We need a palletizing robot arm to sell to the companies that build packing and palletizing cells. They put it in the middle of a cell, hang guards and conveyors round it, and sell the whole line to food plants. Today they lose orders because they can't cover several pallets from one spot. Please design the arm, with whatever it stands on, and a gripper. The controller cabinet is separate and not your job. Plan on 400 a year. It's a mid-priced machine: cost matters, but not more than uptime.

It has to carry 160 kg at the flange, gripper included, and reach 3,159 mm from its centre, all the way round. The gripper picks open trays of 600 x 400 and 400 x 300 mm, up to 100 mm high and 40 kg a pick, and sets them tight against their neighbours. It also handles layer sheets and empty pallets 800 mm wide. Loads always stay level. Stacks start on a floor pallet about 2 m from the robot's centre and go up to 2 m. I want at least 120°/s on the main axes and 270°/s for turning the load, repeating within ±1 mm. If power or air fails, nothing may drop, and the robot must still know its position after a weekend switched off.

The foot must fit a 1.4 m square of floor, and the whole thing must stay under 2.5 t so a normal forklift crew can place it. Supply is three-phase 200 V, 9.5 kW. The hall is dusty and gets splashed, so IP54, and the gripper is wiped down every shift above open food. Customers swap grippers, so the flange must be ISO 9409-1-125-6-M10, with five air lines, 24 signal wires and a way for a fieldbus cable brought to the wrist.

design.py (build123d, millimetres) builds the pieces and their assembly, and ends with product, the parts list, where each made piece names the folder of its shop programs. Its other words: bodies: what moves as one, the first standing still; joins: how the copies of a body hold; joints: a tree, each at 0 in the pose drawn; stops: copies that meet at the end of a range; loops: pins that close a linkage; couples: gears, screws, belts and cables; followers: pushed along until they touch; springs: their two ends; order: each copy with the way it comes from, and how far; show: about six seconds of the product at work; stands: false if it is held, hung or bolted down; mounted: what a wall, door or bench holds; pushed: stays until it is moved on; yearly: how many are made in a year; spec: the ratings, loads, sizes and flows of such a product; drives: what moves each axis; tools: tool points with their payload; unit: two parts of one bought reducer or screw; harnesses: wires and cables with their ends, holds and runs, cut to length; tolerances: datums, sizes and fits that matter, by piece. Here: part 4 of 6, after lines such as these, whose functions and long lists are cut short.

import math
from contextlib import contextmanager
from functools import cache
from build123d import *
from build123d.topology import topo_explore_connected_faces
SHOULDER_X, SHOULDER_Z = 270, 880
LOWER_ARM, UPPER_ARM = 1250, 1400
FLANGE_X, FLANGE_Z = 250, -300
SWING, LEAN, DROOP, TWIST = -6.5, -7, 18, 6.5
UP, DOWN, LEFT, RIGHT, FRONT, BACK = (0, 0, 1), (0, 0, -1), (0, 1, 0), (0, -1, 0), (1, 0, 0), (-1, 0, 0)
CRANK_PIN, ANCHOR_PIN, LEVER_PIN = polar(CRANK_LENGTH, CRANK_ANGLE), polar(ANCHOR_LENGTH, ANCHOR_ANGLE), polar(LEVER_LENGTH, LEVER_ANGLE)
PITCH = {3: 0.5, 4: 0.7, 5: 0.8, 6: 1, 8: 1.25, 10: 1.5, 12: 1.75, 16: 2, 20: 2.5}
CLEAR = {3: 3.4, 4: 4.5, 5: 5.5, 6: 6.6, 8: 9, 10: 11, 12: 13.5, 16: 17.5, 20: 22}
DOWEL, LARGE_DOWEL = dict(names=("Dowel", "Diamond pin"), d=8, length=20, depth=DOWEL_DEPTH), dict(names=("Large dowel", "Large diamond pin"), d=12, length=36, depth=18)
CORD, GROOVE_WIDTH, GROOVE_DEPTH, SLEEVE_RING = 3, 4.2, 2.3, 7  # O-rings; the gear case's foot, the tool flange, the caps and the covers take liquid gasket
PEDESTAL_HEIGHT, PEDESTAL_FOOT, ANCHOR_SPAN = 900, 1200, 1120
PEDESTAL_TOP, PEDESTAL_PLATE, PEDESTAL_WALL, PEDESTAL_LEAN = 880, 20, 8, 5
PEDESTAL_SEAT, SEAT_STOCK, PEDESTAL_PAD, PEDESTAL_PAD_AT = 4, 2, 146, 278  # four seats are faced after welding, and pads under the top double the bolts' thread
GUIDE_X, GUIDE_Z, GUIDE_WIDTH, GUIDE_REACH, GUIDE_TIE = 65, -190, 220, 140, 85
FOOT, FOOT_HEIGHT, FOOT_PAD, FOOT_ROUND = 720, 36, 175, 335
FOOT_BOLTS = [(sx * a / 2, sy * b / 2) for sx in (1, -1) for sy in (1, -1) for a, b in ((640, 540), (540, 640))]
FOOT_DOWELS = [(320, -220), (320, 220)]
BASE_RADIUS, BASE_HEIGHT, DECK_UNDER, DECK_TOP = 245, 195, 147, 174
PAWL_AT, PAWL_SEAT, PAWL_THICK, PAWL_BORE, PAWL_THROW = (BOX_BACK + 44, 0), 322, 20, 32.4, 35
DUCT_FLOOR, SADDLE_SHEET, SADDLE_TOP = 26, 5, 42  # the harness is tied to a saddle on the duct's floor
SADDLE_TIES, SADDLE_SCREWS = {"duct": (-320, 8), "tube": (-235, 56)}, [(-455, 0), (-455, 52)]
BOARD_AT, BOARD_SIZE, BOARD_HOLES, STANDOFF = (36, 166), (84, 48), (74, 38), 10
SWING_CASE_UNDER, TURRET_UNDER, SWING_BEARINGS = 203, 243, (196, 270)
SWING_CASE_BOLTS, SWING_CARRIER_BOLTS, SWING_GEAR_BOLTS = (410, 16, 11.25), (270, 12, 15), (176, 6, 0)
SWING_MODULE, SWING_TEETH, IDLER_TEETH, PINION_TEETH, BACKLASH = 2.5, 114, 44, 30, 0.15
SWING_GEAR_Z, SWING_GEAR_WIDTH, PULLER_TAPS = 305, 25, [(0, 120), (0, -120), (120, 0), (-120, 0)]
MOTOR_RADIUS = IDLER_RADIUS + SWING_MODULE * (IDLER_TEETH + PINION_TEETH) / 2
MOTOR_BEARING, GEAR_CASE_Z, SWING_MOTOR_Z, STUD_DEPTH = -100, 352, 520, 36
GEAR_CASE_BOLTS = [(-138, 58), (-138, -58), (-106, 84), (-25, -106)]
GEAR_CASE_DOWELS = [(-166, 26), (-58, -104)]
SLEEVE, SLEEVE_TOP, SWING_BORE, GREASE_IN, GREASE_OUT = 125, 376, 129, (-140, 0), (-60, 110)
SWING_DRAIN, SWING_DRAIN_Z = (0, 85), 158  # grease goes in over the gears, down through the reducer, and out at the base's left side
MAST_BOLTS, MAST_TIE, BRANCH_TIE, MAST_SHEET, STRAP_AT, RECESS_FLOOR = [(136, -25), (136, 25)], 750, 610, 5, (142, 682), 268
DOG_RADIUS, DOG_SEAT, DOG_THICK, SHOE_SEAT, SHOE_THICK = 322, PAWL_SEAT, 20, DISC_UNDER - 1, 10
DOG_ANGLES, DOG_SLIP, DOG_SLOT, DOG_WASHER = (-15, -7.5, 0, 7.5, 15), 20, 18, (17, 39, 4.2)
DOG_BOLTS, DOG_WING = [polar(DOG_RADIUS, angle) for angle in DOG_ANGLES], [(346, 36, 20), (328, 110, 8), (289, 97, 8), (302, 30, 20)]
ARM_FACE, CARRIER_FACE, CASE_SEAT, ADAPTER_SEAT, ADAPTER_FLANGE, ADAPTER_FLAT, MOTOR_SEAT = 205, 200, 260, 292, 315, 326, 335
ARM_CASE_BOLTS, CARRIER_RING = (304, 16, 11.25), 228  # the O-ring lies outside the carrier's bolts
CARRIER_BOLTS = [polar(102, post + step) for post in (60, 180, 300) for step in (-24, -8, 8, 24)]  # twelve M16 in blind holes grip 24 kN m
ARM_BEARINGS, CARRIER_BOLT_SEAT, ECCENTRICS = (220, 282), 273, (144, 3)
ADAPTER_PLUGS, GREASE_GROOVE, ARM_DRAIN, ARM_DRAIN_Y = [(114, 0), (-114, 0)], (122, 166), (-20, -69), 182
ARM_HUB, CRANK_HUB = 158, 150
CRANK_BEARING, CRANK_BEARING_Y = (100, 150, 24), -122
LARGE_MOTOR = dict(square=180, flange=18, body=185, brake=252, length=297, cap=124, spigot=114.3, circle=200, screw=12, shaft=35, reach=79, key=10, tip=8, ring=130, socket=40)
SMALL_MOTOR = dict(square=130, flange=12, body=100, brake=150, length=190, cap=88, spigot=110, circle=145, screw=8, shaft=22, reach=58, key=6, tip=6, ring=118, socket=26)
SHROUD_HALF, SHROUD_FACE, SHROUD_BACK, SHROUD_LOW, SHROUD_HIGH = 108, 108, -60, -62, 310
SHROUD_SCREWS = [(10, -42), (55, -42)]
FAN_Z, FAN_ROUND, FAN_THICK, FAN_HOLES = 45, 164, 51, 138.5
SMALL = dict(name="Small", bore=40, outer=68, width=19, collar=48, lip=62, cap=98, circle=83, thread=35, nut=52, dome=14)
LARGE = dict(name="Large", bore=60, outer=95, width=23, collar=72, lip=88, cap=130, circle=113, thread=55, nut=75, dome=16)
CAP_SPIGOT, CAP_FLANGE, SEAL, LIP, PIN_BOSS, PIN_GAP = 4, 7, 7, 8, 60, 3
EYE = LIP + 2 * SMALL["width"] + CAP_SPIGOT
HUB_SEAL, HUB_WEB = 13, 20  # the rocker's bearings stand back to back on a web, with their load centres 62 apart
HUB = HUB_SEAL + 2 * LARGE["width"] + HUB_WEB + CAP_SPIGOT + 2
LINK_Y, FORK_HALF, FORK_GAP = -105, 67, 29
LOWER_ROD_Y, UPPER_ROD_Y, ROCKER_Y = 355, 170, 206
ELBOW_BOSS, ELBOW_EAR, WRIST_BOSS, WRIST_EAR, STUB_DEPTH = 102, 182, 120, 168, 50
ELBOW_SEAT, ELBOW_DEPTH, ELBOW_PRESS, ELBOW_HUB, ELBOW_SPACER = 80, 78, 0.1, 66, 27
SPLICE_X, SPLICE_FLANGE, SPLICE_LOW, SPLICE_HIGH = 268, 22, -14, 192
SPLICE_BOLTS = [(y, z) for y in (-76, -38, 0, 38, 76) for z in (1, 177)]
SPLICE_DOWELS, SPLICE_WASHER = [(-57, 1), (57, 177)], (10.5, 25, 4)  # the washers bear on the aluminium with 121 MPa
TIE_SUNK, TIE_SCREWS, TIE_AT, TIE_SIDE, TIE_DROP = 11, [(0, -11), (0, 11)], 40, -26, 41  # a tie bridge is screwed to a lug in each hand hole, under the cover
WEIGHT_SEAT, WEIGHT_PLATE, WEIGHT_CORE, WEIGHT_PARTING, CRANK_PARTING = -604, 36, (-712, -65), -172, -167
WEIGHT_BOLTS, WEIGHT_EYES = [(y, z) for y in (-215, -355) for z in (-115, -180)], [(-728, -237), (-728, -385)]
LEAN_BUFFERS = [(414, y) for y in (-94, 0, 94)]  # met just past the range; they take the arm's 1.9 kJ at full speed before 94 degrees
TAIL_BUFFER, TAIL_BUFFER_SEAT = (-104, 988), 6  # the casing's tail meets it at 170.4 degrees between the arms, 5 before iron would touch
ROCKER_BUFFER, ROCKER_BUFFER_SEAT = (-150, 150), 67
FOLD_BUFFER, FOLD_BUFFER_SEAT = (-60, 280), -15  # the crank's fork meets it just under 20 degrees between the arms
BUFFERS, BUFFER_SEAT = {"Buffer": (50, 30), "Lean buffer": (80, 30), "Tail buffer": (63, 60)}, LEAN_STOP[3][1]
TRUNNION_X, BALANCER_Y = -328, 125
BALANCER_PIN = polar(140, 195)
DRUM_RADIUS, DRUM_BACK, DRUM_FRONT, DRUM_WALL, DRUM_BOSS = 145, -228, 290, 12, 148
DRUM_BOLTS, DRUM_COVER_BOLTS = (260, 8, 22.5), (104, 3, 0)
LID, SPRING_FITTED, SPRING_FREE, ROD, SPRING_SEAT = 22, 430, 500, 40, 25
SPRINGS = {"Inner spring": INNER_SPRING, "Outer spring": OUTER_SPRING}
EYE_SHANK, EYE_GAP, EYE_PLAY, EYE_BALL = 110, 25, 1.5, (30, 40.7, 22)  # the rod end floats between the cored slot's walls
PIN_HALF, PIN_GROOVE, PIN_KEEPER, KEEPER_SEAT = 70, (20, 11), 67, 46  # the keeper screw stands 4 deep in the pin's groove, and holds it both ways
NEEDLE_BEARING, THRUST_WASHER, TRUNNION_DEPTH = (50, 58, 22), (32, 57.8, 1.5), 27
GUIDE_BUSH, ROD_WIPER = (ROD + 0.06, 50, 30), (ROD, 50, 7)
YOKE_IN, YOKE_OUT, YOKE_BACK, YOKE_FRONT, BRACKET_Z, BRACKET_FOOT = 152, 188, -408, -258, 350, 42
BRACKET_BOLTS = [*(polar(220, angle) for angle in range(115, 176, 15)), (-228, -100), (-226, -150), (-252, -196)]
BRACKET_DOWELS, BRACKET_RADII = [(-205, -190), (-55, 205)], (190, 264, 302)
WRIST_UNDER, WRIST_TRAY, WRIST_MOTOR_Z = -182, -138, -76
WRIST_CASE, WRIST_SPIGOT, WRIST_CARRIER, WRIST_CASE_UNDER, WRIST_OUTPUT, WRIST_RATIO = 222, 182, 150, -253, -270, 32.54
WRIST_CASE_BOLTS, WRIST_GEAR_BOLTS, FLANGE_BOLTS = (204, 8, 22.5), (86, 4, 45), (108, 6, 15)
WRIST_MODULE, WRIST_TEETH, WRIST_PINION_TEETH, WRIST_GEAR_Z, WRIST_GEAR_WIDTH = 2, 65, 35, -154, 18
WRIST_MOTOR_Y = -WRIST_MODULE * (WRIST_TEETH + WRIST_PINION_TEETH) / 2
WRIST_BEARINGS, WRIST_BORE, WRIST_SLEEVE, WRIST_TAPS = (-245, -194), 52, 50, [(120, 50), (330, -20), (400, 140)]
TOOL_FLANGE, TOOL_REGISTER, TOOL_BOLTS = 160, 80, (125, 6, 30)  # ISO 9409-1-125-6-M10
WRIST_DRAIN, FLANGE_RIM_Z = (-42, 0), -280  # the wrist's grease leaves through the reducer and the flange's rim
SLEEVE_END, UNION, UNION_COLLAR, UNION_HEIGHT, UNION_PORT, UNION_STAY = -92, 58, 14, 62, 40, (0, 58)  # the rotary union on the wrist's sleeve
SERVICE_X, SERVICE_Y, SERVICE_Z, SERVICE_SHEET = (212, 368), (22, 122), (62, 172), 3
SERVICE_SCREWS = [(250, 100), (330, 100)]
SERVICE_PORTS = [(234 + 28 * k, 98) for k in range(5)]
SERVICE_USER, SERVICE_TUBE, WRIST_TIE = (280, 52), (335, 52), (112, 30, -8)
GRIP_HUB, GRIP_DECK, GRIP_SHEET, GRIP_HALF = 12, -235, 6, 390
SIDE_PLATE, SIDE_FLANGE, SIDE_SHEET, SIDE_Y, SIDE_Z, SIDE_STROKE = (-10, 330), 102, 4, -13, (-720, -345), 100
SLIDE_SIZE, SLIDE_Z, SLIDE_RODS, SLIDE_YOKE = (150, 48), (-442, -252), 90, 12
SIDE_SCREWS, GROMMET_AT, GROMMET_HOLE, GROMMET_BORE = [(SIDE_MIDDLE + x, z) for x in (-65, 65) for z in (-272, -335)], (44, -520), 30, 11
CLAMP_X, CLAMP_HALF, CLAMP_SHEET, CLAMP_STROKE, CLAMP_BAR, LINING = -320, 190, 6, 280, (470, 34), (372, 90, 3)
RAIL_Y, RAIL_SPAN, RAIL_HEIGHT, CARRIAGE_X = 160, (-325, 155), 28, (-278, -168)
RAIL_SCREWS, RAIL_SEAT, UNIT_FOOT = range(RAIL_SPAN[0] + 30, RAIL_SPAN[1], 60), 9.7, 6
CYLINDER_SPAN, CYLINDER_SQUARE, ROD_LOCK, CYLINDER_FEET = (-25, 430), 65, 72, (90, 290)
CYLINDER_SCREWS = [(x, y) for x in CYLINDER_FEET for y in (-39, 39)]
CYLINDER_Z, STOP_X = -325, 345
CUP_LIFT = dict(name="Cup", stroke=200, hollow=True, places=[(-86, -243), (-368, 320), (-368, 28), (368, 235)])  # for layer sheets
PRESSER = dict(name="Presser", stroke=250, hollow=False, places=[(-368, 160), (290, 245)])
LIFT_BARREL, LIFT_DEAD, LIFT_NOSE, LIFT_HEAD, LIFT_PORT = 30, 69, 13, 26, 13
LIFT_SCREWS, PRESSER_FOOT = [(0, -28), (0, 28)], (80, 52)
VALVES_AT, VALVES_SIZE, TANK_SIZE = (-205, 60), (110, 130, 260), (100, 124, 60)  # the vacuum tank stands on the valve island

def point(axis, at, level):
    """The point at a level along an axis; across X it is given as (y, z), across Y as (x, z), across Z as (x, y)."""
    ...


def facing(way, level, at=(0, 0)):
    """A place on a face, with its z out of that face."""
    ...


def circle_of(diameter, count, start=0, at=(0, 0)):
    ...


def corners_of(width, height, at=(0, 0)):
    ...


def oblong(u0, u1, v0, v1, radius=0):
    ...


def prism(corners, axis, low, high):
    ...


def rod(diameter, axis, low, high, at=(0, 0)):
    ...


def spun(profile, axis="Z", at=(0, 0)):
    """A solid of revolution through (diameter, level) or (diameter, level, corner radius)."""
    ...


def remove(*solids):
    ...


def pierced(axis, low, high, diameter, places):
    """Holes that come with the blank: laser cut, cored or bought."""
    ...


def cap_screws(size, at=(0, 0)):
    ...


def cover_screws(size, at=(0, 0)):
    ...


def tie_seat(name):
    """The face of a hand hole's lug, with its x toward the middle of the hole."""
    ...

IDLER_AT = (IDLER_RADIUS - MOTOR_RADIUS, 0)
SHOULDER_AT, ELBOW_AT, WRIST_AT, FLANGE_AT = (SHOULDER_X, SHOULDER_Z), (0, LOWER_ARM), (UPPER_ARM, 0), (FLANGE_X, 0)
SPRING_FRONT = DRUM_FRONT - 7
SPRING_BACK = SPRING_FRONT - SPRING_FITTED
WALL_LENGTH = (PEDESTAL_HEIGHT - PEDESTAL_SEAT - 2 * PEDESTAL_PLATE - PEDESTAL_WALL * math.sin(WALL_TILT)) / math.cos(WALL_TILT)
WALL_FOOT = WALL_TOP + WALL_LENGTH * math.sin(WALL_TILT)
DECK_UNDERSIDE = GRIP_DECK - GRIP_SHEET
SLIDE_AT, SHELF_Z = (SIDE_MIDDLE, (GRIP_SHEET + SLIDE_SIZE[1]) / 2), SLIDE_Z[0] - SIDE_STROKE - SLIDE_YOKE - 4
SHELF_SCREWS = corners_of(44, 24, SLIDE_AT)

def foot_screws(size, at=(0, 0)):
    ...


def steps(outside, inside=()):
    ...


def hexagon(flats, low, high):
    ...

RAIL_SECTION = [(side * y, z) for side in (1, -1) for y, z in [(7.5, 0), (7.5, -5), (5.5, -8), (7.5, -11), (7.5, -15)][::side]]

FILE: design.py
def rail_carriage():
    with BuildPart() as piece:
        add(prism(oblong(-17, 17, -RAIL_HEIGHT, -4.3, 1), "X", -30, 30))
        remove(prism([(y + math.copysign(0.04, y), z - 0.04 * (z == -15)) for y, z in RAIL_SECTION], "X", -30, 30))
        pierced("Z", -RAIL_HEIGHT, 7 - RAIL_HEIGHT, 4, corners_of(26, 26))
    return piece.part


def cylinder_barrel():
    back, front = CYLINDER_SPAN
    half, bore_from = CYLINDER_SQUARE / 2, back + ROD_LOCK + 40
    with BuildPart() as piece:
        add(prism(oblong(4 - half, half - 4, CYLINDER_Z - half + 4, CYLINDER_Z + half - 4, 10), "X", back, front))
        add([prism(oblong(-half, half, CYLINDER_Z - half, CYLINDER_Z + half, 4), "X", *span) for span in ((back, bore_from - 10), (front - 30, front))])
        for x in CYLINDER_FEET:
            add([prism(oblong(4 - half, half - 4, CYLINDER_Z, DECK_UNDERSIDE), "X", x - 14, x + 14), prism(oblong(-50, 50, DECK_UNDERSIDE - UNIT_FOOT, DECK_UNDERSIDE), "X", x - 14, x + 14)])
        remove(rod(20.1, "X", back, bore_from, (0, CYLINDER_Z)), rod(50, "X", bore_from, bore_from + 30 + CLAMP_STROKE, (0, CYLINDER_Z)))
        pierced("Z", DECK_UNDERSIDE - UNIT_FOOT, DECK_UNDERSIDE, CLEAR[6], CYLINDER_SCREWS)
    return piece.part


def cylinder_rod():
    tip, piston = CLAMP_X + CLAMP_SHEET / 2, CYLINDER_SPAN[0] + ROD_LOCK + 40
    with BuildPart() as piece:
        add([rod(20, "X", tip, piston, (0, CYLINDER_Z)), rod(49.9, "X", piston, piston + 30, (0, CYLINDER_Z))])
        pierced("X", tip, tip + 24, 12, [(0, CYLINDER_Z)])
    return piece.part


def lift_tip(lift):
    """The end of the rod, run out, from the top of the deck."""
    return -2 * lift["stroke"] - LIFT_DEAD - LIFT_NOSE


def lift_barrel(lift):
    """All its ports are in the head. A hollow rod slides over a standpipe, which carries the vacuum."""
    nose, floor = -lift["stroke"] - LIFT_DEAD, -lift["stroke"] - 40
    with BuildPart() as piece:
        add([prism([(*c, 6) for c in corners_of(38, 70)], "Z", 0, UNIT_FOOT), prism([(*c, 5) for c in corners_of(32, 40)], "Z", 0, LIFT_HEAD)])
        add(steps([(22, nose, floor - 8), (LIFT_BARREL, floor - 8, floor + 14), (LIFT_BARREL - 2, floor + 14, -24), (LIFT_BARREL, -24, 0)]))
        remove(steps([(12.1, nose, floor), (25, floor, -20)]))
        pierced("Z", 0, UNIT_FOOT, CLEAR[6], LIFT_SCREWS)
        if lift["hollow"]:
            add(rod(7, "Z", floor, -20))
            pierced("Z", floor, LIFT_HEAD, 5, [(0, 0)])
    return piece.part


def lift_rod(lift):
    tip, floor = lift_tip(lift), -lift["stroke"] - 40
    with BuildPart() as piece:
        add([steps([(12, tip, floor), (24.9, floor, floor + 20)]), hexagon(17, tip, tip + LIFT_NOSE - 1)])
        pierced("Z", tip, tip + 11, 10, [(0, 0)])
        if lift["hollow"]:
            pierced("Z", tip, floor + 20, 7.06, [(0, 0)])
    return piece.part


def presser_foot():
    disc, height = PRESSER_FOOT
    with BuildPart() as piece:
        add([spun([(0, 10), (10, 10), (10, 22 - height), (24, 20 - height), (disc, 12 - height, 3), (disc, -height, 2), (0, -height)]), hexagon(17, -6, 0)])
    return piece.part


def slide_barrel():
    low, high = SLIDE_Z
    with BuildPart() as piece:
        add(prism([(*c, 3) for c in corners_of(*SLIDE_SIZE, SLIDE_AT)], "Z", low, high))
        pierced("Z", low, high, 20.06, circle_of(SLIDE_RODS, 2, 0, SLIDE_AT))
        remove(steps([(16.1, low, low + 40), (32, low + 40, low + 60 + SIDE_STROKE)]).moved(Pos(SLIDE_AT)))
        pierced("Y", GRIP_SHEET / 2, GRIP_SHEET / 2 + 12, 6, SIDE_SCREWS)
    return piece.part


def slide_yoke():
    top, floor = SHELF_Z + SLIDE_YOKE, SLIDE_Z[0] + 40
    with BuildPart() as piece:
        add(prism([(*c, 3) for c in corners_of(SLIDE_SIZE[0] - 4, SLIDE_SIZE[1] - 6, SLIDE_AT)], "Z", SHELF_Z, top))
        add([rod(20, "Z", top, SLIDE_Z[1] - SIDE_STROKE - 4, at) for at in circle_of(SLIDE_RODS, 2, 0, SLIDE_AT)])
        add(steps([(16, top, floor), (31.9, floor, floor + 20)]).moved(Pos(SLIDE_AT)))
        pierced("Z", SHELF_Z, top, 6, SHELF_SCREWS)
    return piece.part


def actuator_case():
    with BuildPart() as piece:
        add(prism([(*c, 8) for c in corners_of(70, 70)], "Z", 0, 110))
        remove(steps([(18.1, 0, 19.9), (40.1, 19.9, 90.1)]))
        pierced("Z", 0, 14, 6, corners_of(50, 50))
    return piece.part


def actuator_shaft():
    with BuildPart() as piece:
        add([steps([(18, -12, 20), (40, 20, 90)]), prism([(*c, 1) for c in corners_of(12, 12)], "Z", -19.5, -12)])
        pierced("Z", -19.5, -4, 6, [(0, 0)])
    return piece.part


def footed_box(size, slices=1, glands=()):
    """An enclosure, or a row of valve slices, on its foot."""
    width, depth, height = size
    with BuildPart() as piece:
        add(prism([(*c, 4) for c in corners_of(width, depth + 34)], "Z", 0, UNIT_FOOT))
        add(prism([(*c, 4) for c in corners_of(width, depth)], "Z", UNIT_FOOT, height - 30))
        add([prism([(*c, 3) for c in corners_of(width + 4, (depth + 6) / slices - 2, (0, (depth + 6) * ((k + 0.5) / slices - 0.5)))], "Z", height - 30, height) for k in range(slices)])
        for at in glands:  # spare entries, blanked off
            add([part.moved(facing(BACK, -width / 2, at)) for part in (hexagon(17, 0, 4), spun([(0, 4), (15, 4), (14, 16, 3), (0, 16)]))])
        pierced("Z", 0, UNIT_FOOT, CLEAR[6], foot_screws(size))
    return piece.part


def valve_island():
    """It carries the vacuum tank, which holds a layer sheet when the air fails."""
    with BuildPart() as piece:
        add(footed_box(VALVES_SIZE, 7))
        add(prism([(*c, 12) for c in corners_of(*TANK_SIZE[:2])], "Z", VALVES_SIZE[2], VALVES_SIZE[2] + TANK_SIZE[2]))
    return piece.part


# ================================================================ where each link stands
BASE = Pos(0, 0, PEDESTAL_HEIGHT) * Rot(0, 0, 90)
TURRET = BASE * Rot(0, 0, SWING)
GEAR_CASE = TURRET * Rot(0, 0, MOTOR_BEARING) * Pos(MOTOR_RADIUS, 0, 0)
SHOULDER = TURRET * Pos(SHOULDER_X, 0, SHOULDER_Z)
LOWER = SHOULDER * Rot(0, LEAN, 0)
CRANK = SHOULDER * Rot(0, DROOP, 0)
ROCKER = LOWER * Pos(0, 0, LOWER_ARM) * Rot(0, -LEAN, 0)
UPPER = ROCKER * Rot(0, DROOP, 0)
WRIST = UPPER * Pos(UPPER_ARM, 0, 0) * Rot(0, -DROOP, 0)
LINK = CRANK * Pos(point("Y", CRANK_PIN, LINK_Y)) * Rot(0, LEAN - DROOP, 0)
LOWER_ROD = SHOULDER * Pos(point("Y", ANCHOR_PIN, LOWER_ROD_Y)) * Rot(0, LEAN - 90, 0)
UPPER_ROD = ROCKER * Pos(point("Y", LEVER_PIN, UPPER_ROD_Y)) * Rot(0, DROOP, 0)
WRIST_AXIS = WRIST * Pos(FLANGE_X, 0, 0)
FLANGE = WRIST_AXIS * Rot(0, 0, TWIST)
TOOL = FLANGE * Pos(0, 0, FLANGE_Z)
PULL = point("Y", BALANCER_PIN, 0).rotate(Axis.Y, LEAN) + Vector(SHOULDER_X - TRUNNION_X, 0, 0)  # from the trunnions to the rod's pin
DRUM = TURRET * Pos(TRUNNION_X, BALANCER_Y, SHOULDER_Z) * Rot(0, math.degrees(math.atan2(PULL.X, PULL.Z)), 0)

# ================================================================ pieces
BLUE, GREY, BLACK = "#1d44b4 paint", "#b9bab4 paint", "black paint"
IRON, LIGHT, STEEL, SHAFT, GEAR, STAINLESS = "ductile iron", "aluminium A356", "mild steel S235", "alloy steel 42CrMo4", "case-hardening steel 16MnCr5", "stainless steel 304"
MADE = [
    (IRON, BLUE, "Base, Turret, Lower arm, Crank, Rear link, Elbow casing, Balancer bracket, Balancer drum"),
    ("cast iron", BLUE, "Gear case, Motor adapter"),
    ("cast steel", BLUE, "Counterweight"),
    (LIGHT, BLUE, "Upper arm, Rocker, Lower rod, Upper rod, Wrist housing"),  # the foundry brings these to T6 before they are machined, which has no step of its own
    ("steel C45", BLUE, "Small cap, Large cap, Balancer lid, Swing dog, Dog shoe"),
    (SHAFT, BLUE, "Rod pin, Rocker journal, Trunnion pin"),
    (SHAFT, "steel", "Link pin, Elbow shaft, Wrist shaft, Idler stud, Balancer pin"),
    (SHAFT, "chrome", "Balancer rod"),
    ("steel C45", "steel", "Link spacer, Elbow spacer, Balancer spacer, Swing sleeve, Wrist sleeve, Spring seat"),
    ("steel C45", "zinc steel", "Tool flange, Pawl bush"),
    (GEAR, "steel", "Swing gear, Idler gear, Swing pinion, Wrist gear, Wrist pinion"),
    ("spring steel", "blackened steel", "Outer spring, Inner spring"),
    (STEEL, GREY, "Pedestal foot, Pedestal wall, Pedestal top, Pedestal pad, Pedestal seat, Cable guide, Service box, Wrist bracket, Service lid"),
    (STEEL, "zinc steel", "Connector plate, Battery cover, Harness bracket, Cable mast, Harness guard, Tie strap, Tie bridge"),
    (STEEL, BLUE, "Lower arm cover, Casing cover, Upper arm cover, Drum cover"),
    (STEEL, BLACK, "Fan shroud"),
    ("steel C45", BLACK, "Stop pawl"),
    (STAINLESS, "stainless steel", "Battery clip, Gripper hub, Gripper neck, Neck web, Gripper deck, Gripper beam, Beam cap, Deck rib, Rail bed, Side plate, Side shelf, Clamp jaw, Clamp gusset, Clamp knee, Carriage pad, Fixed jaw, Jaw gusset, Pallet hook"),
    ("rubber NR", "black rubber", "Jaw lining"),
    ("FR4", "green plastic", "Battery board"),
]
PIECES = {name: {"folder": name.lower().replace(" ", "_"), "material": material, "finish": finish} for material, finish, names in MADE for name in names.split(", ")}


def thread(size, start, end, places=((0, 0),), male=False, pitch=None, axis="Z"):
    return [{"male": male, "d": size, "pitch": pitch or PITCH[size], "from": list(point(axis, at, start)), "to": list(point(axis, at, end))} for at in places]


def buy(name, article, grams, finish="steel", material="steel", threads=()):
    PIECES[name] = {"bought": article, "finish": finish, "material": material, "grams": grams, **({"threads": threads} if threads else {})}


SWING_REDUCER = "hollow cycloidal reducer RV-320C, 35.61:1, 3136 N m, with main bearings and output seal"
ARM_REDUCER = "cycloidal reducer, RV-500N class, 159:1, 4900 N m, with main bearings and output seal"
WRIST_REDUCER = "hollow cycloidal reducer RV-50C, 32.54:1, 490 N m, with main bearings and output seal"
LARGE_SERVO = "AC servo motor 200 V 4.4 kW, 28.4 N m rated, 71 N m peak, 4000 rpm, with shaft seal, absolute encoder and 24 V brake 50 N m"
SMALL_SERVO = "AC servo motor 200 V 1.3 kW, 8.3 N m rated, 23 N m peak, 4000 rpm, with shaft seal, absolute encoder and 24 V brake 12 N m"
buy("Swing reducer case", SWING_REDUCER, 25000, BLUE)
buy("Swing reducer carrier", SWING_REDUCER, 50000, "blackened steel", threads=thread(16, DECK_TOP, DECK_TOP + 34, circle_of(*SWING_CARRIER_BOLTS)))
buy("Swing reducer input", SWING_REDUCER, 5000, threads=thread(8, SWING_GEAR_Z, SWING_GEAR_Z - 18, circle_of(*SWING_GEAR_BOLTS)))
buy("Arm reducer case", ARM_REDUCER, 12000, "blackened steel")
buy("Arm reducer carrier", ARM_REDUCER, 34500)
buy("Arm reducer input gear", ARM_REDUCER, 850)
buy("Wrist reducer case", WRIST_REDUCER, 6500, BLUE)
buy("Wrist reducer carrier", WRIST_REDUCER, 7000, threads=thread(10, WRIST_OUTPUT, WRIST_OUTPUT + 22, circle_of(*FLANGE_BOLTS)))
buy("Wrist reducer input", WRIST_REDUCER, 1200, threads=thread(6, WRIST_GEAR_Z, WRIST_GEAR_Z - 18, circle_of(*WRIST_GEAR_BOLTS)))
for kind, article, motor, case_grams, rotor_grams in (("Large", LARGE_SERVO, LARGE_MOTOR, 18000, 7000), ("Small", SMALL_SERVO, SMALL_MOTOR, 7000, 2200)):
    buy(f"{kind} servo motor", article, case_grams, BLACK)
    buy(f"{kind} servo rotor", article, rotor_grams, threads=thread(motor["tip"], -motor["reach"], 3 * motor["tip"] - motor["reach"]))
for kind, article, grams in (("Small bearing", "taper roller bearing 32008X, 40 x 68 x 19", 280), ("Large bearing", "taper roller bearing 32012X, 60 x 95 x 23", 600), ("Crank bearing", "ball bearing 6020-2RS, 100 x 150 x 24", 1250),
                             ("Swing gear bearing", "ball bearing 6828, 140 x 175 x 18", 850), ("Pinion bearing", "ball bearing 6011, 55 x 90 x 18", 390), ("Wrist gear bearing", "ball bearing 6813, 65 x 85 x 10", 130),
                             ("Idler bearing", "ball bearing 6205, 25 x 52 x 15", 130)):
    buy(f"{kind} inner ring", article, 0.45 * grams)
    buy(f"{kind} outer ring", article, 0.55 * grams)
SEALS = {"Small fork seal": (48, 68, 8), "Small eye seal": (48, 62, SEAL), "Large fork seal": (72, 95, 10), "Swing seal": (SLEEVE, 150, 12), "Wrist seal": (WRIST_SLEEVE, 65, 8)}
for name, sizes in SEALS.items():
    buy(name, "radial lip seal {} x {} x {}".format(*sizes), sizes[0] / 2, "black rubber", "rubber NBR")
LOCKNUTS = {"Idler locknut": (20, 32, 6), "Small locknut": (35, 52, 8), "Large locknut": (55, 75, 11)}
for (name, (size, _, height)), pitch in zip(LOCKNUTS.items(), (1, 1.5, 2)):
    buy(name, f"self-locking shaft nut KM{size // 5}, M{size}x{pitch}", size * size / 19, threads=thread(size, 0, height, pitch=pitch))
buy("Balancer nut", "self-locking nut ISO 10513 M24x2", 120, threads=thread(24, 0, 22, pitch=2))
ROD_END_UNIT = "rod end GIR 30 UK-2RS, M30x2, sealed and maintenance-free, PTFE fabric liner, C 166 kN"
buy("Rod end", ROD_END_UNIT, 880, threads=thread(30, -EYE_SHANK, 56 - EYE_SHANK, pitch=2))
buy("Rod end ball", ROD_END_UNIT, 90)
buy("Trunnion bearing", "drawn cup needle roller bearing HK5022-RS, 50 x 58 x 22, sealed on the outer side, C0 63 kN", 76)
buy("Thrust washer", "PTFE-faced thrust washer 32 x 58 x 1.5", 21, "bronze", "bronze")
buy("Guide bush", "self-lubricating bronze bush with graphite plugs, 40 x 50 x 30", 160, "bronze", "bronze")
buy("Rod wiper", "metal-cased rod wiper 40 x 50 x 7", 14, "black rubber", "rubber NBR")
PLUGS = {"Port plug": (6, 5), "Trunnion plug": (10, 8), "Shoulder plug": (12, 10), "Drain plug": (20, 12)}
for name, (size, length) in PLUGS.items():
    buy(name, f"hexagon socket plug M{size}, with sealing coat", round(0.0052 * size * size * length, 1), "zinc steel", threads=thread(size, 0, -length, male=True))
buy("Buffer", "rubber stop buffer 50 x 30 with M10 stud", 95, "black rubber", "rubber", thread(10, 0, -14, male=True))
buy("Lean buffer", "polyurethane stop buffer 80 x 30, 95 Shore A, with M10 stud; 700 J at a third of its height", 300, "black rubber", "rubber", thread(10, 0, -14, male=True))
buy("Tail buffer", "polyurethane stop buffer 63 x 60, 95 Shore A, with M10 stud; 55 kN at a third of its height", 290, "black rubber", "rubber", thread(10, 0, -14, male=True))
buy("Dog washer", "conical spring washer DIN 6796 M16, 17 x 39 x 4, 5.25 high when free", 30, "blackened steel")
buy("Splice washer", "hardened heavy washer DIN 7349 M10, 10.5 x 25 x 4, 300 HV", 13, "zinc steel")
buy("Grease plug", "hexagon grease plug M10", 15, "zinc steel", threads=thread(10, 0, -10, male=True))
ROTARY_UNION = "rotary union with slip ring: one air way for 8 mm hose, 10 bar, and six rings of 2 A, endless"
buy("Rotary union", ROTARY_UNION, 300, "aluminium", "aluminium")
buy("Rotary union rotor", ROTARY_UNION, 250, threads=thread(5, UNION / 2 + 1, WRIST_SLEEVE / 2, [(0, -UNION_COLLAR / 2)], axis="X"))
buy("Fan", "axial fan 160 x 160 x 51, 24 V 24 W, with failure signal", 800, "black plastic", "aluminium")
buy("Fan guard", "wire fan guard 160", 90, "chrome")
buy("Power socket", "heavy-duty panel socket, size 24B, with locking lever, earth terminal and six modules: four of 3 x 40 A for 10 mm2, one of 8 x 16 A, one of 12 x 10 A", 420, "aluminium", "aluminium")
buy("Power hood", "heavy-duty hood plug, size 24B, with M40 gland", 620, "aluminium", "aluminium")
buy("Panel socket", "heavy-duty panel socket, size 10B, insert of 42 x 10 A, with locking lever", 190, "aluminium", "aluminium")
buy("Cable hood", "heavy-duty hood plug, size 10B, with M32 gland", 300, "aluminium", "aluminium")
buy("Air port", "bulkhead air fitting M16, 3/8 inch port, for 8 mm hose", 45, "brass", "brass", thread(16, 0, -16, male=True))
buy("User socket", "round bulkhead socket, 24 contacts, M20", 60, "black plastic", "aluminium", thread(20, 0, -16, male=True))
buy("Tube gland", "bulkhead gland M20 for a tube of 12 bore, with its sealing insert", 25, "black plastic", "PA6", thread(20, 0, -16, male=True))
for lift, article in ((CUP_LIFT, "vacuum cylinder with hollow rod"), (PRESSER, "cylinder")):
    article = f"double-acting pneumatic {article}, bore 25, stroke {lift['stroke']}, 6 bar, with all ports in its flanged head"
    buy(f"{lift['name']} cylinder", article, 380, "stainless steel", "aluminium")
    buy(f"{lift['name']} piston rod", article, 220, "chrome", threads=thread(10, lift_tip(lift), lift_tip(lift) + 11))
buy("Presser foot", "levelling foot 80 with rubber sole, M10 stud and locknut", 190, "stainless steel", "stainless steel", thread(10, 0, 10, male=True))
buy("Suction cup", "bellows suction cup 50 with M10 stud", 45, "#b3261e plastic", "silicone", thread(10, 0, 10, male=True))
buy("Grommet", "rubber grommet with a gripping web, bore 11, for a 30 hole in 4 mm sheet", 6, "black rubber", "rubber")
buy("Earth stud", "earth stud M6 with serrated collar", 8, "brass", "brass", thread(6, 0, -13, male=True))
buy("Standoff", "hexagon standoff M3x10, male and female", 2, "brass", "brass", thread(3, 0, -4, male=True) + thread(3, STANDOFF, STANDOFF - 7))
buy("Battery pack", "lithium encoder battery pack 3.6 V 8 Ah, with keyed socket", 70, "black plastic", "PVC")
RAIL_UNIT = "stainless steel profile rail guide, size 15, 480 long, with two carriages and food-grade oil"
buy("Profile rail", RAIL_UNIT, 700, "stainless steel", "stainless steel")
buy("Rail carriage", RAIL_UNIT, 180, "stainless steel", "stainless steel", threads=thread(4, -RAIL_HEIGHT, 7 - RAIL_HEIGHT, corners_of(26, 26)))
CLAMP_UNIT = "pneumatic cylinder, bore 50, stroke 280, 6 bar, with spring-closed rod lock 1600 N, feet and position sensor"
buy("Clamp cylinder", CLAMP_UNIT, 3350, "aluminium", "aluminium")
buy("Clamp piston rod", CLAMP_UNIT, 1300, "chrome", threads=thread(12, CLAMP_X + CLAMP_SHEET / 2, CLAMP_X + CLAMP_SHEET / 2 + 24, [(0, CYLINDER_Z)], axis="X"))
SLIDE_UNIT = "guided pneumatic cylinder, bore 32, stroke 100, 6 bar, with two guide rods of 20 in plain bushes"
buy("Hook lift cylinder", SLIDE_UNIT, 2300, "aluminium", "aluminium", thread(6, GRIP_SHEET / 2, GRIP_SHEET / 2 + 12, SIDE_SCREWS, axis="Y"))
buy("Hook lift yoke", SLIDE_UNIT, 1700, "chrome", threads=thread(6, SHELF_Z, SHELF_Z + SLIDE_YOKE, SHELF_SCREWS))
buy("Hook actuator", "pneumatic rotary actuator 20 N m at 6 bar, with position sensor", 1100, "aluminium", "aluminium", thread(6, 0, 14, corners_of(50, 50)))
buy("Hook actuator shaft", "pneumatic rotary actuator 20 N m at 6 bar, with position sensor", 400, threads=thread(6, -19.5, -4))
buy("Valve island", "valve island 24 V 8 W, seven valves, and a check valve and pressure switch at its inlet; with a vacuum ejector, and behind it a check valve, a 0.6 litre vacuum tank and a release valve that is shut without power", 3000, "#55585a paint", "aluminium")
buy("Junction box", "stainless enclosure with 24 V field input and output module", 4500, "stainless steel", "stainless steel")
PIECES.update({name: {"bought": article} for name, article in {"Port nut": "ISO4035 M16", "Socket nut": "ISO4035 M20", "Fan nut": "ISO4032 M5", "Nut M6": "ISO4032 M6", "Foot washer": "ISO7089 M20", "Dowel": "ISO2338 8x20", "Large dowel": "ISO2338 12x36"}.items()})
for size in (SMALL, LARGE):
    buy(f"{size['name']} shim", f"shim ring for a {size['outer']} bore, from a set of 0.2 to 0.8", 3)
buy("Diamond pin", "diamond locating pin 8 x 20", 7)
buy("Large diamond pin", "diamond locating pin 12 x 36", 28)
buy("Tool dowel", "diamond locating pin 10 x 20", 11)
buy("Union set screw", "set screw ISO 4029 M5x5, with locking coat", 0.6, "blackened steel", threads=thread(5, 0, -5, male=True))
buy("Hook washer", "large washer ISO 7093 M6", 3)

# ================================================================ where each copy goes, in the order of assembly
PLACES, BODIES, JOINS, ORDER = {}, {"base": []}, [], [[]]
PAINTED_OVER = ("Screw M6x18", "Screw M12x75")  # the heads on caps, pins and motor adapters get the robot's top coat


def spot(place, at=(0, 0, 0)):
    return [round(v, 4) for v in (place * Pos(at)).position]


def aim(place, way=UP):
    return [round(v, 8) for v in (place * Pos(way)).position - place.position]


def at_z(place, z, turn=0):
    return place * Pos(0, 0, z) * Rot(0, 0, turn)


def copy(name, body, place):
    PLACES.setdefault(name, []).append(place)
    BODIES.setdefault(body, []).append(f"{name}-{len(PLACES[name])}")
    return BODIES[body][-1]


def step(copies, way, travel, then=None, **words):
    """then is a second straight move, further out."""
    route = {"path": [[travel * c for c in way], then]} if then else {"from": way, "travel": travel}
    ORDER[-1].append({"put": copies, **(route if ORDER[-1] else {}), **words})


def put(name, body, place, way=UP, travel=120, **joined):
    """One copy, brought in along a way of its own frame; joined names what it is pressed on, welded to, and so on."""
    made = copy(name, body, place)
    step([made], aim(place, way), travel)
    JOINS.extend([made, other, how] for how, others in joined.items() for other in ([others] if isinstance(others, str) else others))
    return made


def put_unit(parts, way=UP, travel=200, then=None):
    """The parts (name, body, place) of one bought unit."""
    made = [copy(*part) for part in parts]
    step(made, aim(parts[0][2], way), travel, then)
    return made


@contextmanager
def aside(name, way, travel, then=None, **words):
    ORDER.append([])
    yield
    built = ORDER.pop()
    ORDER[-1].append({"group": name, "steps": built})
    step(["@" + name], way, travel, then, **words)


def screws(size, length, body, frame, way, level, places, then=(), locked=False):
    """then: where screws stand under something, the way out from there, for all or for each."""
    name = f"Screw M{size}x{length}" + ", thread lock" * locked
    PIECES[name] = {"bought": f"ISO4762 M{size}x{length}", **({"finish": BLUE} if name in PAINTED_OVER else {})}
    made = [copy(name, body, frame * facing(way, level, at)) for at in places]
    for lot, out in zip([[one] for one in made] if len(then) > 1 else [made], then or [None]):
        step(lot, aim(frame, way), length + 5 + size * bool(out), out)


def seal_ring(bore, body, frame, way, level, at=(0, 0)):
    PIECES[f"O-ring {bore}"] = {"bought": f"ORING {bore}x{CORD}"}
    put(f"O-ring {bore}", body, at_z(frame * facing(way, level, at), CORD / 2 - GROOVE_DEPTH), travel=20)


def fit_sleeve(name, body, frame, bore, face, travel):
    """A cable sleeve, with the O-ring that seals it in a reducer's bore."""
    size = round(bore - 2 * GROOVE_DEPTH)
    PIECES[f"O-ring {size}"] = {"bought": f"ORING {size}x{CORD}"}
    with aside(name.lower(), DOWN, travel):
        put(name, body, frame)
        put(f"O-ring {size}", body, at_z(frame, face + SLEEVE_RING), travel=travel)


def bearing(kind, place, shaft, housing, way=UP, travel=120, then=None, tight=False):
    """shaft and housing are (body, copy). The inner ring is pressed on; the outer ring slides into its H7 bore, unless it is tight."""
    rings = put_unit([(f"{kind} inner ring", shaft[0], place), (f"{kind} outer ring", housing[0], place)], way, travel, then)
    JOINS.extend([made, seat[1], "press"] for made, seat in zip(rings, (shaft, housing) if tight else (shaft,)))


def close_with_cap(size, body, face, then=None, shimmed=True):
    if shimmed:
        put(f"{size['name']} shim", body, at_z(face, -CAP_SPIGOT), travel=20)
    put(f"{size['name']} cap", body, face, travel=20)
    screws(6, 18, body, face, UP, CAP_FLANGE, cap_screws(size), [then])
    step([copy("Port plug", body, at_z(face, size["dome"]))], aim(face), 10, then)


def fill_ear(size, face, shaft, ear, deeper=0):
    """Seal and bearing of one ear of a fork; face is the ear's outer face."""
    seal, floor = f"{size['name']} fork seal", -CAP_SPIGOT - size["width"] - deeper
    put(seal, ear[0], at_z(face, floor - SEALS[seal][2] - 3), travel=50 + deeper, press=ear[1])
    bearing(f"{size['name']} bearing", at_z(face, floor), shaft, ear, travel=40 + deeper)


def fill_eye(size, face, shaft, eye, then=None):
    """Seal, bearing pair, locknut and cap of an eye; face is the side of its cap."""
    put(f"{size['name']} eye seal", eye[0], at_z(face, -CAP_SPIGOT - 2 * size["width"] - LIP), travel=80, press=eye[1])
    for way in (DOWN, UP):  # face to face
        bearing(f"{size['name']} bearing", face * facing(way, -CAP_SPIGOT - size["width"]), shaft, eye, way, 55, then)
    put(f"{size['name']} locknut", shaft[0], at_z(face, -CAP_SPIGOT), travel=30)
    close_with_cap(size, eye[0], face, then)


def hang_rod(frame, at, rod_frame, along, way, body, eye, then=None):
    """A flanged pin through a boss of body, and a rod's eye on it, with its cap toward way."""
    y = spot(frame.inverse() * rod_frame)[1] - way[1] * (EYE / 2 + PIN_GAP + PIN_BOSS)
    flange = frame * facing((0, -way[1], 0), y, at)
    pin = put("Rod pin", body, flange, travel=125)
    screws(6, 18, body, flange, UP, CAP_FLANGE, cap_screws(SMALL))
    fill_eye(SMALL, rod_frame * facing(way, way[1] * EYE / 2, (along, 0)), (body, pin), eye, then)


def fit_cover(name, size, body, face):
    put(name, body, face, travel=60)
    screws(6, 12, body, face, UP, 3, cover_screws(size))


def fit_dowels(body, face, places, host, size=DOWEL):
    """A round pin, and a diamond pin that is relieved toward it."""
    (x0, y0), (x1, y1) = places
    for name, at in zip(size["names"], places):
        put(name, body, at_z(face * Pos(at), -size["depth"], math.degrees(math.atan2(y1 - y0, x1 - x0))), travel=30, press=host)


def fit_bulkhead(name, nut_name, body, face, thickness):
    put(name, body, face, travel=30)
    put(nut_name, body, at_z(face, -thickness) * Rot(180, 0, 0), travel=20)


def bolt_motor(motor, length, body, face):
    screws(motor["screw"], length, body, face, UP, motor["flange"], circle_of(motor["circle"], 4, 45))


# pedestal: MIG fillet welds
WALLS = [Rot(0, 0, 90 * k) * Pos(0, -WALL_FOOT, PEDESTAL_PLATE) * Rot(90 - PEDESTAL_LEAN, 0, 0) for k in range(4)]

GUIDE = WALLS[0] * Pos(GUIDE_X, WALL_LENGTH + PEDESTAL_PLATE + GUIDE_Z, PEDESTAL_WALL) * Rot(90, 180, 0)
put("Pedestal foot", "base", Location())
walls = [put("Pedestal wall", "base", wall, weld="Pedestal foot-1") for wall in WALLS]
JOINS.extend([walls[k - 1], walls[k], "weld"] for k in range(4))
with aside("pedestal top", UP, 120):
    top = put("Pedestal top", "base", at_z(BASE, -PEDESTAL_SEAT - PEDESTAL_PLATE), weld=walls)
    for k in range(4):
        put("Pedestal pad", "base", at_z(BASE, -PEDESTAL_SEAT - 2 * PEDESTAL_PLATE, 90 * k), DOWN, weld=top)
        put("Pedestal seat", "base", at_z(BASE, -PEDESTAL_SEAT, 90 * k), weld=top)
fit_dowels("base", BASE, FOOT_DOWELS, top, LARGE_DOWEL)
put("Cable guide", "base", GUIDE, weld=walls[0])

# swing axis
SWING_GEAR = at_z(TURRET, 0, MOTOR_BEARING)
IDLER, PINION, SWING_MOTOR = at_z(GEAR_CASE * Pos(IDLER_AT), 0, 180 / IDLER_TEETH), GEAR_CASE, at_z(GEAR_CASE, SWING_MOTOR_Z)
with aside("swing axis", UP, 200):
    put_unit([("Swing reducer case", "turret", TURRET), ("Swing reducer carrier", "base", BASE), ("Swing reducer input", "swing gear", SWING_GEAR)])
    put("Swing gear", "swing gear", SWING_GEAR)
    screws(8, 30, "swing gear", SWING_GEAR, UP, SWING_GEAR_Z + SWING_GEAR_WIDTH - 9, circle_of(*SWING_GEAR_BOLTS), locked=True)
    bearing("Swing gear bearing", at_z(TURRET, 337), ("swing gear", "Swing gear-1"), ("turret", "Turret-1"))
    seal_ring(380, "turret", TURRET, UP, TURRET_UNDER + 2 * GROOVE_DEPTH - CORD)
    with aside("turret", UP, 200):  # its dowels are pressed in while the bare casting lies on the press's table
        put("Turret", "turret", TURRET)
        fit_dowels("turret", GEAR_CASE * facing(UP, GEAR_CASE_Z), GEAR_CASE_DOWELS, "Turret-1")
        fit_dowels("turret", TURRET * facing(UP, BRACKET_Z), BRACKET_DOWELS, "Turret-1", LARGE_DOWEL)
    screws(12, 45, "turret", TURRET, DOWN, SWING_CASE_UNDER + 13, circle_of(*SWING_CASE_BOLTS))
    fit_sleeve("Swing sleeve", "base", BASE, SWING_BORE, DECK_TOP, 260)
    seal_ring(200, "base", BASE, DOWN, DECK_TOP - 2 * GROOVE_DEPTH + CORD)
    put("Base", "base", BASE, DOWN, 250)
    screws(16, 55, "base", BASE, DOWN, DECK_UNDER, circle_of(*SWING_CARRIER_BOLTS))
    put("Swing seal", "turret", at_z(TURRET, 358), travel=40, press="Turret-1")
    put("Drain plug", "base", BASE * facing(LEFT, BASE_RADIUS - 2, (0, SWING_DRAIN_Z)), travel=20)
step([copy("Foot washer", "base", BASE * facing(UP, FOOT_HEIGHT - 2, at)) for at in FOOT_BOLTS], UP, 20)
screws(20, 80, "base", BASE, UP, FOOT_HEIGHT + 1, FOOT_BOLTS)
with aside("swing drive", UP, 62, aim(GEAR_CASE, (500, 0, 0))):
    put("Swing pinion", "swing rotor", PINION)
    bearing("Pinion bearing", at_z(GEAR_CASE, 356), ("swing rotor", "Swing pinion-1"), ("turret", "Gear case-1"), travel=160)
    with aside("gear case", UP, 200):
        put("Idler stud", "turret", IDLER, DOWN, press=put("Gear case", "turret", at_z(GEAR_CASE, GEAR_CASE_Z)))
    with aside("idler", DOWN, 120):  # the bearings are pressed into the loose gear, and then by their inner rings onto the stud, with an anvil on the motor's seat
        put("Idler gear", "idler", IDLER)
        for z in (15, 0):
            bearing("Idler bearing", at_z(IDLER, SWING_GEAR_Z + z), ("turret", "Idler stud-1"), ("idler", "Idler gear-1"), DOWN, tight=True)
    put("Idler locknut", "turret", at_z(IDLER, SWING_GEAR_Z - 6), DOWN)
    seal_ring(LARGE_MOTOR["ring"], "turret", GEAR_CASE, UP, SWING_MOTOR_Z)
    put_unit([("Large servo motor", "turret", SWING_MOTOR), ("Large servo rotor", "swing rotor", at_z(PINION, SWING_MOTOR_Z))])
    bolt_motor(LARGE_MOTOR, 35, "turret", SWING_MOTOR)
    screws(8, 40, "swing rotor", PINION, DOWN, SWING_MOTOR_Z - LARGE_MOTOR["reach"] - 21, [(0, 0)], locked=True)
    put("Grease plug", "turret", GEAR_CASE * facing(UP, GEAR_CASE_Z + 26, GREASE_IN), travel=20)
screws(10, 40, "turret", GEAR_CASE, UP, GEAR_CASE_Z + 24, GEAR_CASE_BOLTS, [None] * 3 + [aim(GEAR_CASE, (0, -300, 450))])
put("Grease plug", "turret", TURRET * facing(UP, GEAR_CASE_Z - 2, GREASE_OUT), travel=20)
with aside("cable mast", UP, 700):
    put("Cable mast", "turret", TURRET)
    put("Harness guard", "turret", TURRET, BACK, weld="Cable mast-1")
screws(6, 12, "turret", TURRET, UP, GEAR_CASE_Z - 2 + MAST_SHEET, MAST_BOLTS, locked=True)
for way in (RIGHT, LEFT):
    put("Tie strap", "turret", at_z(TURRET * facing(way, RECESS_FLOOR * way[1], STRAP_AT), 0, 180 * (way == LEFT)), travel=30)
    screws(6, 10, "turret", TURRET, way, (RECESS_FLOOR + 2) * way[1], [STRAP_AT], locked=True)
step([copy("Swing dog", "turret", at_z(TURRET, DOG_SEAT))], aim(TURRET, FRONT), 300)
put("Dog shoe", "turret", at_z(TURRET, SHOE_SEAT - SHOE_THICK), FRONT, 300)
step([copy("Dog washer", "turret", TURRET * facing(DOWN, SHOE_SEAT - SHOE_THICK, at)) for at in DOG_BOLTS], DOWN, 20, aim(TURRET, (400, 0, 0)))
screws(16, 70, "turret", TURRET, DOWN, SHOE_SEAT - SHOE_THICK - DOG_WASHER[2], DOG_BOLTS, [aim(TURRET, (400, 0, 0))], locked=True)  # 120 N m, on dry bare faces
for at in LEAN_BUFFERS:
    put("Lean buffer", "turret", TURRET * facing(UP, BUFFER_SEAT, at))
PAWL = BASE * facing(UP, PAWL_SEAT, PAWL_AT)
put("Stop pawl", "pawl", PAWL, travel=30)
put("Pawl bush", "base", PAWL, travel=30)
screws(16, 55, "base", PAWL, UP, PAWL_THICK + 5, [(0, 0)], [aim(BASE, (-400, 0, 0))])
put("Balancer bracket", "turret", TURRET, travel=900)
screws(20, 80, "turret", TURRET, UP, BRACKET_Z + BRACKET_FOOT, BRACKET_BOLTS)

# balancer: closed in a press. The rod is wound into the rod end by its nut, with thread lock. A jack in the hole of the drum's floor
# holds the rod out while the lower arm's pin goes in or out
ROD_END = at_z(DRUM, PULL.length)
with aside("balancer", UP, 700):
    put("Balancer rod", "balancer rod", DRUM)
    put("Spring seat", "balancer rod", at_z(DRUM, SPRING_BACK), DOWN)
    put("Balancer nut", "balancer rod", at_z(DRUM, SPRING_BACK - SPRING_SEAT - 22), DOWN)
    for name, spring in SPRINGS.items():
        put(name, "drum", at_z(DRUM, SPRING_BACK + spring["step"]), travel=600)
    put("Balancer drum", "drum", DRUM, DOWN, 600)
    put("Balancer lid", "drum", DRUM, travel=200)
    screws(12, 40, "drum", DRUM, UP, DRUM_FRONT + LID, circle_of(*DRUM_BOLTS))
    put("Guide bush", "drum", at_z(DRUM, SPRING_FRONT - 11), travel=200, press="Balancer lid-1")
    put("Rod wiper", "drum", at_z(DRUM, DRUM_FRONT + LID - ROD_WIPER[2] - 1), travel=200, press="Balancer lid-1")
    put_unit([("Rod end", "balancer rod", ROD_END), ("Rod end ball", "lower arm", LOWER * facing(LEFT, BALANCER_Y - EYE_BALL[2] / 2, BALANCER_PIN))])
    for way in (LEFT, RIGHT):
        face = DRUM * facing(way, DRUM_BOSS * way[1])
        put("Thrust washer", "drum", at_z(face, -TRUNNION_DEPTH), travel=40)
        put("Trunnion bearing", "drum", at_z(face, -NEEDLE_BEARING[2] - 1), travel=40, press="Balancer drum-1")
for way in (LEFT, RIGHT):
    face = TURRET * facing(way, BALANCER_Y + YOKE_OUT * way[1], (TRUNNION_X, SHOULDER_Z))
    put("Trunnion pin", "turret", face, travel=70)
    screws(6, 18, "turret", face, UP, CAP_FLANGE, cap_screws(LARGE))
    put("Trunnion plug", "turret", at_z(face, 13), travel=12)
put("Drum cover", "drum", at_z(DRUM, DRUM_BACK - 3), DOWN)
screws(6, 12, "drum", DRUM, DOWN, DRUM_BACK - 3, circle_of(*DRUM_COVER_BOLTS))

# shoulder: the lower arm and the crank go between the cheeks, and the reducers are pushed in from outside
with aside("lower arm", aim(LOWER), 600):
    put("Lower arm", "lower arm", LOWER)
    bearing("Crank bearing", LOWER * facing(RIGHT, CRANK_BEARING_Y), ("crank", "Crank-1"), ("lower arm", "Lower arm-1"))
    put("Crank", "crank", CRANK, RIGHT, 300)
    seal_ring(CARRIER_RING, "lower arm", LOWER, LEFT, CARRIER_FACE)
    seal_ring(CARRIER_RING, "crank", CRANK, RIGHT, -CARRIER_FACE)
    for link, frame, hub, side in (("lower arm", LOWER, ARM_HUB, 1), ("crank", CRANK, CRANK_HUB, -1)):
        put("Shoulder plug", link, frame * facing(DOWN, 6 - hub, (ARM_DRAIN[0], side * ARM_DRAIN_Y)), travel=20)
    put("Tail buffer", "lower arm", LOWER * facing(BACK, TAIL_BUFFER_SEAT, TAIL_BUFFER))
    put("Buffer", "lower arm", LOWER * facing(BACK, FOLD_BUFFER_SEAT, FOLD_BUFFER))
step([copy("Balancer spacer", "lower arm", LOWER * facing(way, BALANCER_Y + EYE_BALL[2] / 2 * way[1], BALANCER_PIN)) for way in (LEFT, RIGHT)], aim(LOWER), 1500)
step([copy("Balancer pin", "lower arm", LOWER * facing(RIGHT, BALANCER_Y, BALANCER_PIN))], aim(LOWER, RIGHT), 2 * PIN_HALF + 4, aim(LOWER, (0, 0, 1500)))
screws(10, 35, "lower arm", LOWER, BACK, BALANCER_PIN[0] - KEEPER_SEAT, [(PIN_KEEPER, BALANCER_PIN[1])], [aim(LOWER, (0, -400, 1500))], locked=True)
ARM_MOTORS = {}
for way, link, frame in ((LEFT, "lower arm", LOWER), (RIGHT, "crank", CRANK)):
    fixed, moving = at_z(SHOULDER * facing(way, 0), 0, 90 * way[1]), frame * facing(way, 0)
    ARM_MOTORS[link] = at_z(fixed, MOTOR_SEAT)
    put_unit([("Arm reducer case", "turret", fixed), ("Arm reducer carrier", link, moving)])
    screws(16, 100, link, moving, UP, CARRIER_BOLT_SEAT, CARRIER_BOLTS)
    seal_ring(265, "turret", fixed, UP, ADAPTER_SEAT + 6 + 2 * GROOVE_DEPTH - CORD)
    put("Motor adapter", "turret", fixed)
    screws(12, 75, "turret", fixed, UP, ADAPTER_FLANGE, circle_of(*ARM_CASE_BOLTS))
    step([copy("Shoulder plug", "turret", fixed * facing(UP, ADAPTER_FLAT, at)) for at in ADAPTER_PLUGS], aim(fixed), 30)
    seal_ring(LARGE_MOTOR["ring"], "turret", fixed, UP, MOTOR_SEAT)
    with aside(f"{link} motor", aim(fixed), 200):
        put_unit([("Large servo motor", "turret", ARM_MOTORS[link]), ("Large servo rotor", f"{link} rotor", ARM_MOTORS[link])])
        put("Arm reducer input gear", f"{link} rotor", fixed, DOWN)
        screws(8, 25, f"{link} rotor", ARM_MOTORS[link], DOWN, -LARGE_MOTOR["reach"] - 12, [(0, 0)], locked=True)
    bolt_motor(LARGE_MOTOR, 35, "turret", ARM_MOTORS[link])

# elbow, upper arm and rocker
put("Elbow casing", "upper arm", UPPER, travel=300)
for way in (RIGHT, LEFT):
    face = LOWER * facing(way, ELBOW_EAR * way[1], ELBOW_AT)
    seat = at_z(face, -CAP_SPIGOT - ELBOW_SPACER)
    fill_ear(LARGE, face, ("upper arm", put("Elbow shaft", "upper arm", seat, travel=170, press="Elbow casing-1")), ("lower arm", "Lower arm-1"), ELBOW_SPACER)
    put("Elbow spacer", "lower arm", seat, travel=40)
close_with_cap(LARGE, "lower arm", LOWER * facing(RIGHT, -ELBOW_EAR, ELBOW_AT))
put("Rocker journal", "lower arm", face)
screws(10, 25, "lower arm", face, UP, 11, circle_of(128, 8, 22.5))
HUB_IN, HUB_FACE, HUB_SEATS = ROCKER * facing(LEFT, ROCKER_Y), ROCKER * facing(LEFT, ROCKER_Y + HUB), (("lower arm", "Rocker journal-1"), ("rocker", "Rocker-1"))
HUB_NUT = at_z(HUB_IN, HUB_SEAL + 2 * LARGE["width"] + HUB_WEB)
with aside("rocker", aim(HUB_FACE), 200):
    put("Rocker", "rocker", ROCKER)
    bearing("Large bearing", at_z(HUB_IN, HUB_SEAL), *HUB_SEATS, DOWN, 55, tight=True)
    put("Large fork seal", "rocker", at_z(HUB_IN, 1), DOWN, 30, press="Rocker-1")
bearing("Large bearing", HUB_NUT * facing(DOWN, 0), *HUB_SEATS, DOWN, 55, tight=True)
put("Large locknut", "lower arm", HUB_NUT, travel=30)  # it sets the pair's preload
close_with_cap(LARGE, "rocker", HUB_FACE, shimmed=False)
put("Buffer", "rocker", ROCKER * facing(DOWN, ROCKER_BUFFER_SEAT, ROCKER_BUFFER), travel=30)
fit_dowels("upper arm", UPPER * facing(FRONT, SPLICE_X), SPLICE_DOWELS, "Elbow casing-1")
put("Upper arm", "upper arm", UPPER, FRONT)
SPLICE_WAYS = [aim(UPPER, (0, 0, 300 if z > 90 else -300)) for _, z in SPLICE_BOLTS]
for at, out in zip(SPLICE_BOLTS, SPLICE_WAYS):
    step([copy("Splice washer", "upper arm", UPPER * facing(FRONT, SPLICE_X + SPLICE_FLANGE, at))], aim(UPPER, FRONT), 6, out)
screws(10, 45, "upper arm", UPPER, FRONT, SPLICE_X + SPLICE_FLANGE + SPLICE_WASHER[2], SPLICE_BOLTS, SPLICE_WAYS, locked=True)

# rear link and counterweight
put("Rear link", "rear link", LINK, (-0.8, 0, 0.6), 300)
for frame, ear in ((CRANK, ("crank", "Crank-1")), (UPPER, ("upper arm", "Elbow casing-1"))):
    pin = put("Link pin", "rear link", frame * facing(RIGHT, LINK_Y, CRANK_PIN), travel=135, press="Rear link-1")
    ear_faces = [frame * facing(way, LINK_Y + FORK_HALF * way[1], CRANK_PIN) for way in (RIGHT, LEFT)]
    for face in ear_faces:  # both bearings go on before the caps, so that the press's anvil reaches the pin's other end
        put("Link spacer", "rear link", at_z(face, EYE / 2 - FORK_HALF), travel=45)
        fill_ear(SMALL, face, ("rear link", pin), ear)
    for face in ear_faces:
        close_with_cap(SMALL, ear[0], face)
put("Counterweight", "crank", CRANK, BACK, 300)
screws(16, 65, "crank", CRANK, FRONT, WEIGHT_SEAT + WEIGHT_PLATE, WEIGHT_BOLTS)

# wrist
WRIST_GEAR = at_z(WRIST_AXIS, 0, -90)
UNION_BODY, UNION_ROTOR = at_z(WRIST_AXIS, SLEEVE_END), at_z(FLANGE, SLEEVE_END, 150)
WRIST_PINION, WRIST_MOTOR = WRIST_GEAR * Pos(-WRIST_MOTOR_Y, 0, 0), WRIST_AXIS * Pos(0, WRIST_MOTOR_Y, WRIST_MOTOR_Z)
with aside("wrist", aim(WRIST, (0.6, 0, -0.8)), 400):
    put_unit([("Wrist reducer case", "wrist", WRIST_AXIS), ("Wrist reducer carrier", "flange", FLANGE), ("Wrist reducer input", "wrist gear", WRIST_GEAR)])
    put("Wrist gear", "wrist gear", WRIST_GEAR)
    screws(6, 25, "wrist gear", WRIST_GEAR, UP, WRIST_GEAR_Z + WRIST_GEAR_WIDTH - 7, circle_of(*WRIST_GEAR_BOLTS), locked=True)
    bearing("Wrist gear bearing", at_z(WRIST_AXIS, -134), ("wrist gear", "Wrist gear-1"), ("wrist", "Wrist housing-1"))
    fit_sleeve("Wrist sleeve", "flange", FLANGE, WRIST_BORE, WRIST_OUTPUT, 200)
    seal_ring(160, "wrist", WRIST_AXIS, UP, WRIST_UNDER + 13 + 2 * GROOVE_DEPTH - CORD)
    with aside("wrist housing", UP, 120):  # the seal is pressed home from below, and then goes over the sleeve's lead-in
        put("Wrist seal", "wrist", at_z(WRIST_AXIS, -123), DOWN, press=put("Wrist housing", "wrist", WRIST))
    screws(8, 85, "wrist", WRIST_AXIS, DOWN, WRIST_CASE_UNDER, circle_of(*WRIST_CASE_BOLTS))
    put("Tool flange", "flange", FLANGE, DOWN)
    screws(10, 35, "flange", FLANGE, DOWN, FLANGE_Z + 11, circle_of(*FLANGE_BOLTS))
    JOINS.append(["Wrist sleeve-1", "Tool flange-1", "glue"])  # retaining compound, so that the sleeve turns the rotary union
    put("Port plug", "flange", FLANGE * facing(BACK, 0.5 - TOOL_FLANGE / 2, (0, FLANGE_RIM_Z)), travel=10)
    step([copy("Grease plug", "wrist", WRIST_AXIS * facing(UP, -110, at)) for at in circle_of(116, 2)], UP, 30)
    screws(6, 10, "wrist", WRIST_AXIS, UP, -110, [UNION_STAY], locked=True)
    put_unit([("Rotary union", "wrist", UNION_BODY), ("Rotary union rotor", "flange", UNION_ROTOR)], travel=40)
    put("Union set screw", "flange", UNION_ROTOR * facing(FRONT, WRIST_SLEEVE / 2 + 5, (0, -UNION_COLLAR / 2)), travel=10)
ear_faces = [WRIST * facing(way, WRIST_EAR * way[1]) for way in (RIGHT, LEFT)]
for face in ear_faces:
    fill_ear(LARGE, face, ("upper arm", put("Wrist shaft", "upper arm", at_z(face, -CAP_SPIGOT), press="Upper arm-1")), ("wrist", "Wrist housing-1"))
for face in ear_faces:
    close_with_cap(LARGE, "wrist", face)
with aside("service box", aim(WRIST, RIGHT), 300):
    put("Wrist bracket", "wrist", WRIST, DOWN, weld=put("Service box", "wrist", WRIST))
    for at in SERVICE_PORTS:
        fit_bulkhead("Air port", "Port nut", "wrist", WRIST * facing(DOWN, SERVICE_Z[0], at), SERVICE_SHEET)
    for name, at in (("User socket", SERVICE_USER), ("Tube gland", SERVICE_TUBE)):
        fit_bulkhead(name, "Socket nut", "wrist", WRIST * facing(DOWN, SERVICE_Z[0], at), SERVICE_SHEET)
screws(6, 12, "wrist", WRIST, RIGHT, SERVICE_Y[1] - SERVICE_SHEET, SERVICE_SCREWS)
seal_ring(SMALL_MOTOR["ring"], "wrist", WRIST_MOTOR, UP, 0)
with aside("wrist motor", UP, 300):
    put_unit([("Small servo motor", "wrist", WRIST_MOTOR), ("Small servo rotor", "wrist rotor", at_z(WRIST_PINION, WRIST_MOTOR_Z))])
    put("Wrist pinion", "wrist rotor", WRIST_PINION, DOWN)
    screws(6, 25, "wrist rotor", WRIST_PINION, DOWN, WRIST_GEAR_Z + 9, [(0, 0)], locked=True)
bolt_motor(SMALL_MOTOR, 25, "wrist", WRIST_MOTOR)

# levelling rods
put("Lower rod", "lower rod", LOWER_ROD, travel=200)
hang_rod(SHOULDER, ANCHOR_PIN, LOWER_ROD, 0, RIGHT, "turret", ("lower rod", "Lower rod-1"), aim(TURRET, (-500, 0, 400)))
hang_rod(ROCKER, ANCHOR_PIN, LOWER_ROD, LOWER_ARM, LEFT, "rocker", ("lower rod", "Lower rod-1"))
put("Upper rod", "upper rod", UPPER_ROD, travel=200)
hang_rod(ROCKER, LEVER_PIN, UPPER_ROD, 0, RIGHT, "rocker", ("upper rod", "Upper rod-1"))
hang_rod(WRIST, LEVER_PIN, UPPER_ROD, UPPER_ARM, LEFT, "wrist", ("upper rod", "Upper rod-1"))

# what the harness is tied to, through the open hand holes
put("Harness bracket", "base", BASE, BACK, 300)
screws(8, 20, "base", BASE, UP, DUCT_FLOOR + SADDLE_SHEET, SADDLE_SCREWS, [aim(BASE, (-300, 0, 0))], locked=True)
for name, body, frame in (("lower", "lower arm", LOWER), ("casing", "upper arm", UPPER), ("upper", "upper arm", UPPER)):
    put("Tie bridge", body, frame * tie_seat(name), travel=60)
    screws(6, 12, body, frame * tie_seat(name), UP, 3, TIE_SCREWS, locked=True)

# fan
FAN = SWING_MOTOR * facing(FRONT, SHROUD_FACE + 1, (0, FAN_Z))
with aside("fan", aim(FAN), 300):
    put("Fan shroud", "turret", SWING_MOTOR)
    put("Fan", "turret", FAN)
    put("Fan guard", "turret", at_z(FAN, FAN_THICK))
    screws(5, 60, "turret", FAN, UP, FAN_THICK + 2, corners_of(FAN_HOLES, FAN_HOLES), locked=True)
    step([copy("Fan nut", "turret", FAN * facing(DOWN, -2, at)) for at in corners_of(FAN_HOLES, FAN_HOLES)], aim(FAN, DOWN), 20)
for way in (LEFT, RIGHT):
    screws(6, 12, "turret", SWING_MOTOR, way, (SHROUD_HALF + 1) * way[1], SHROUD_SCREWS)
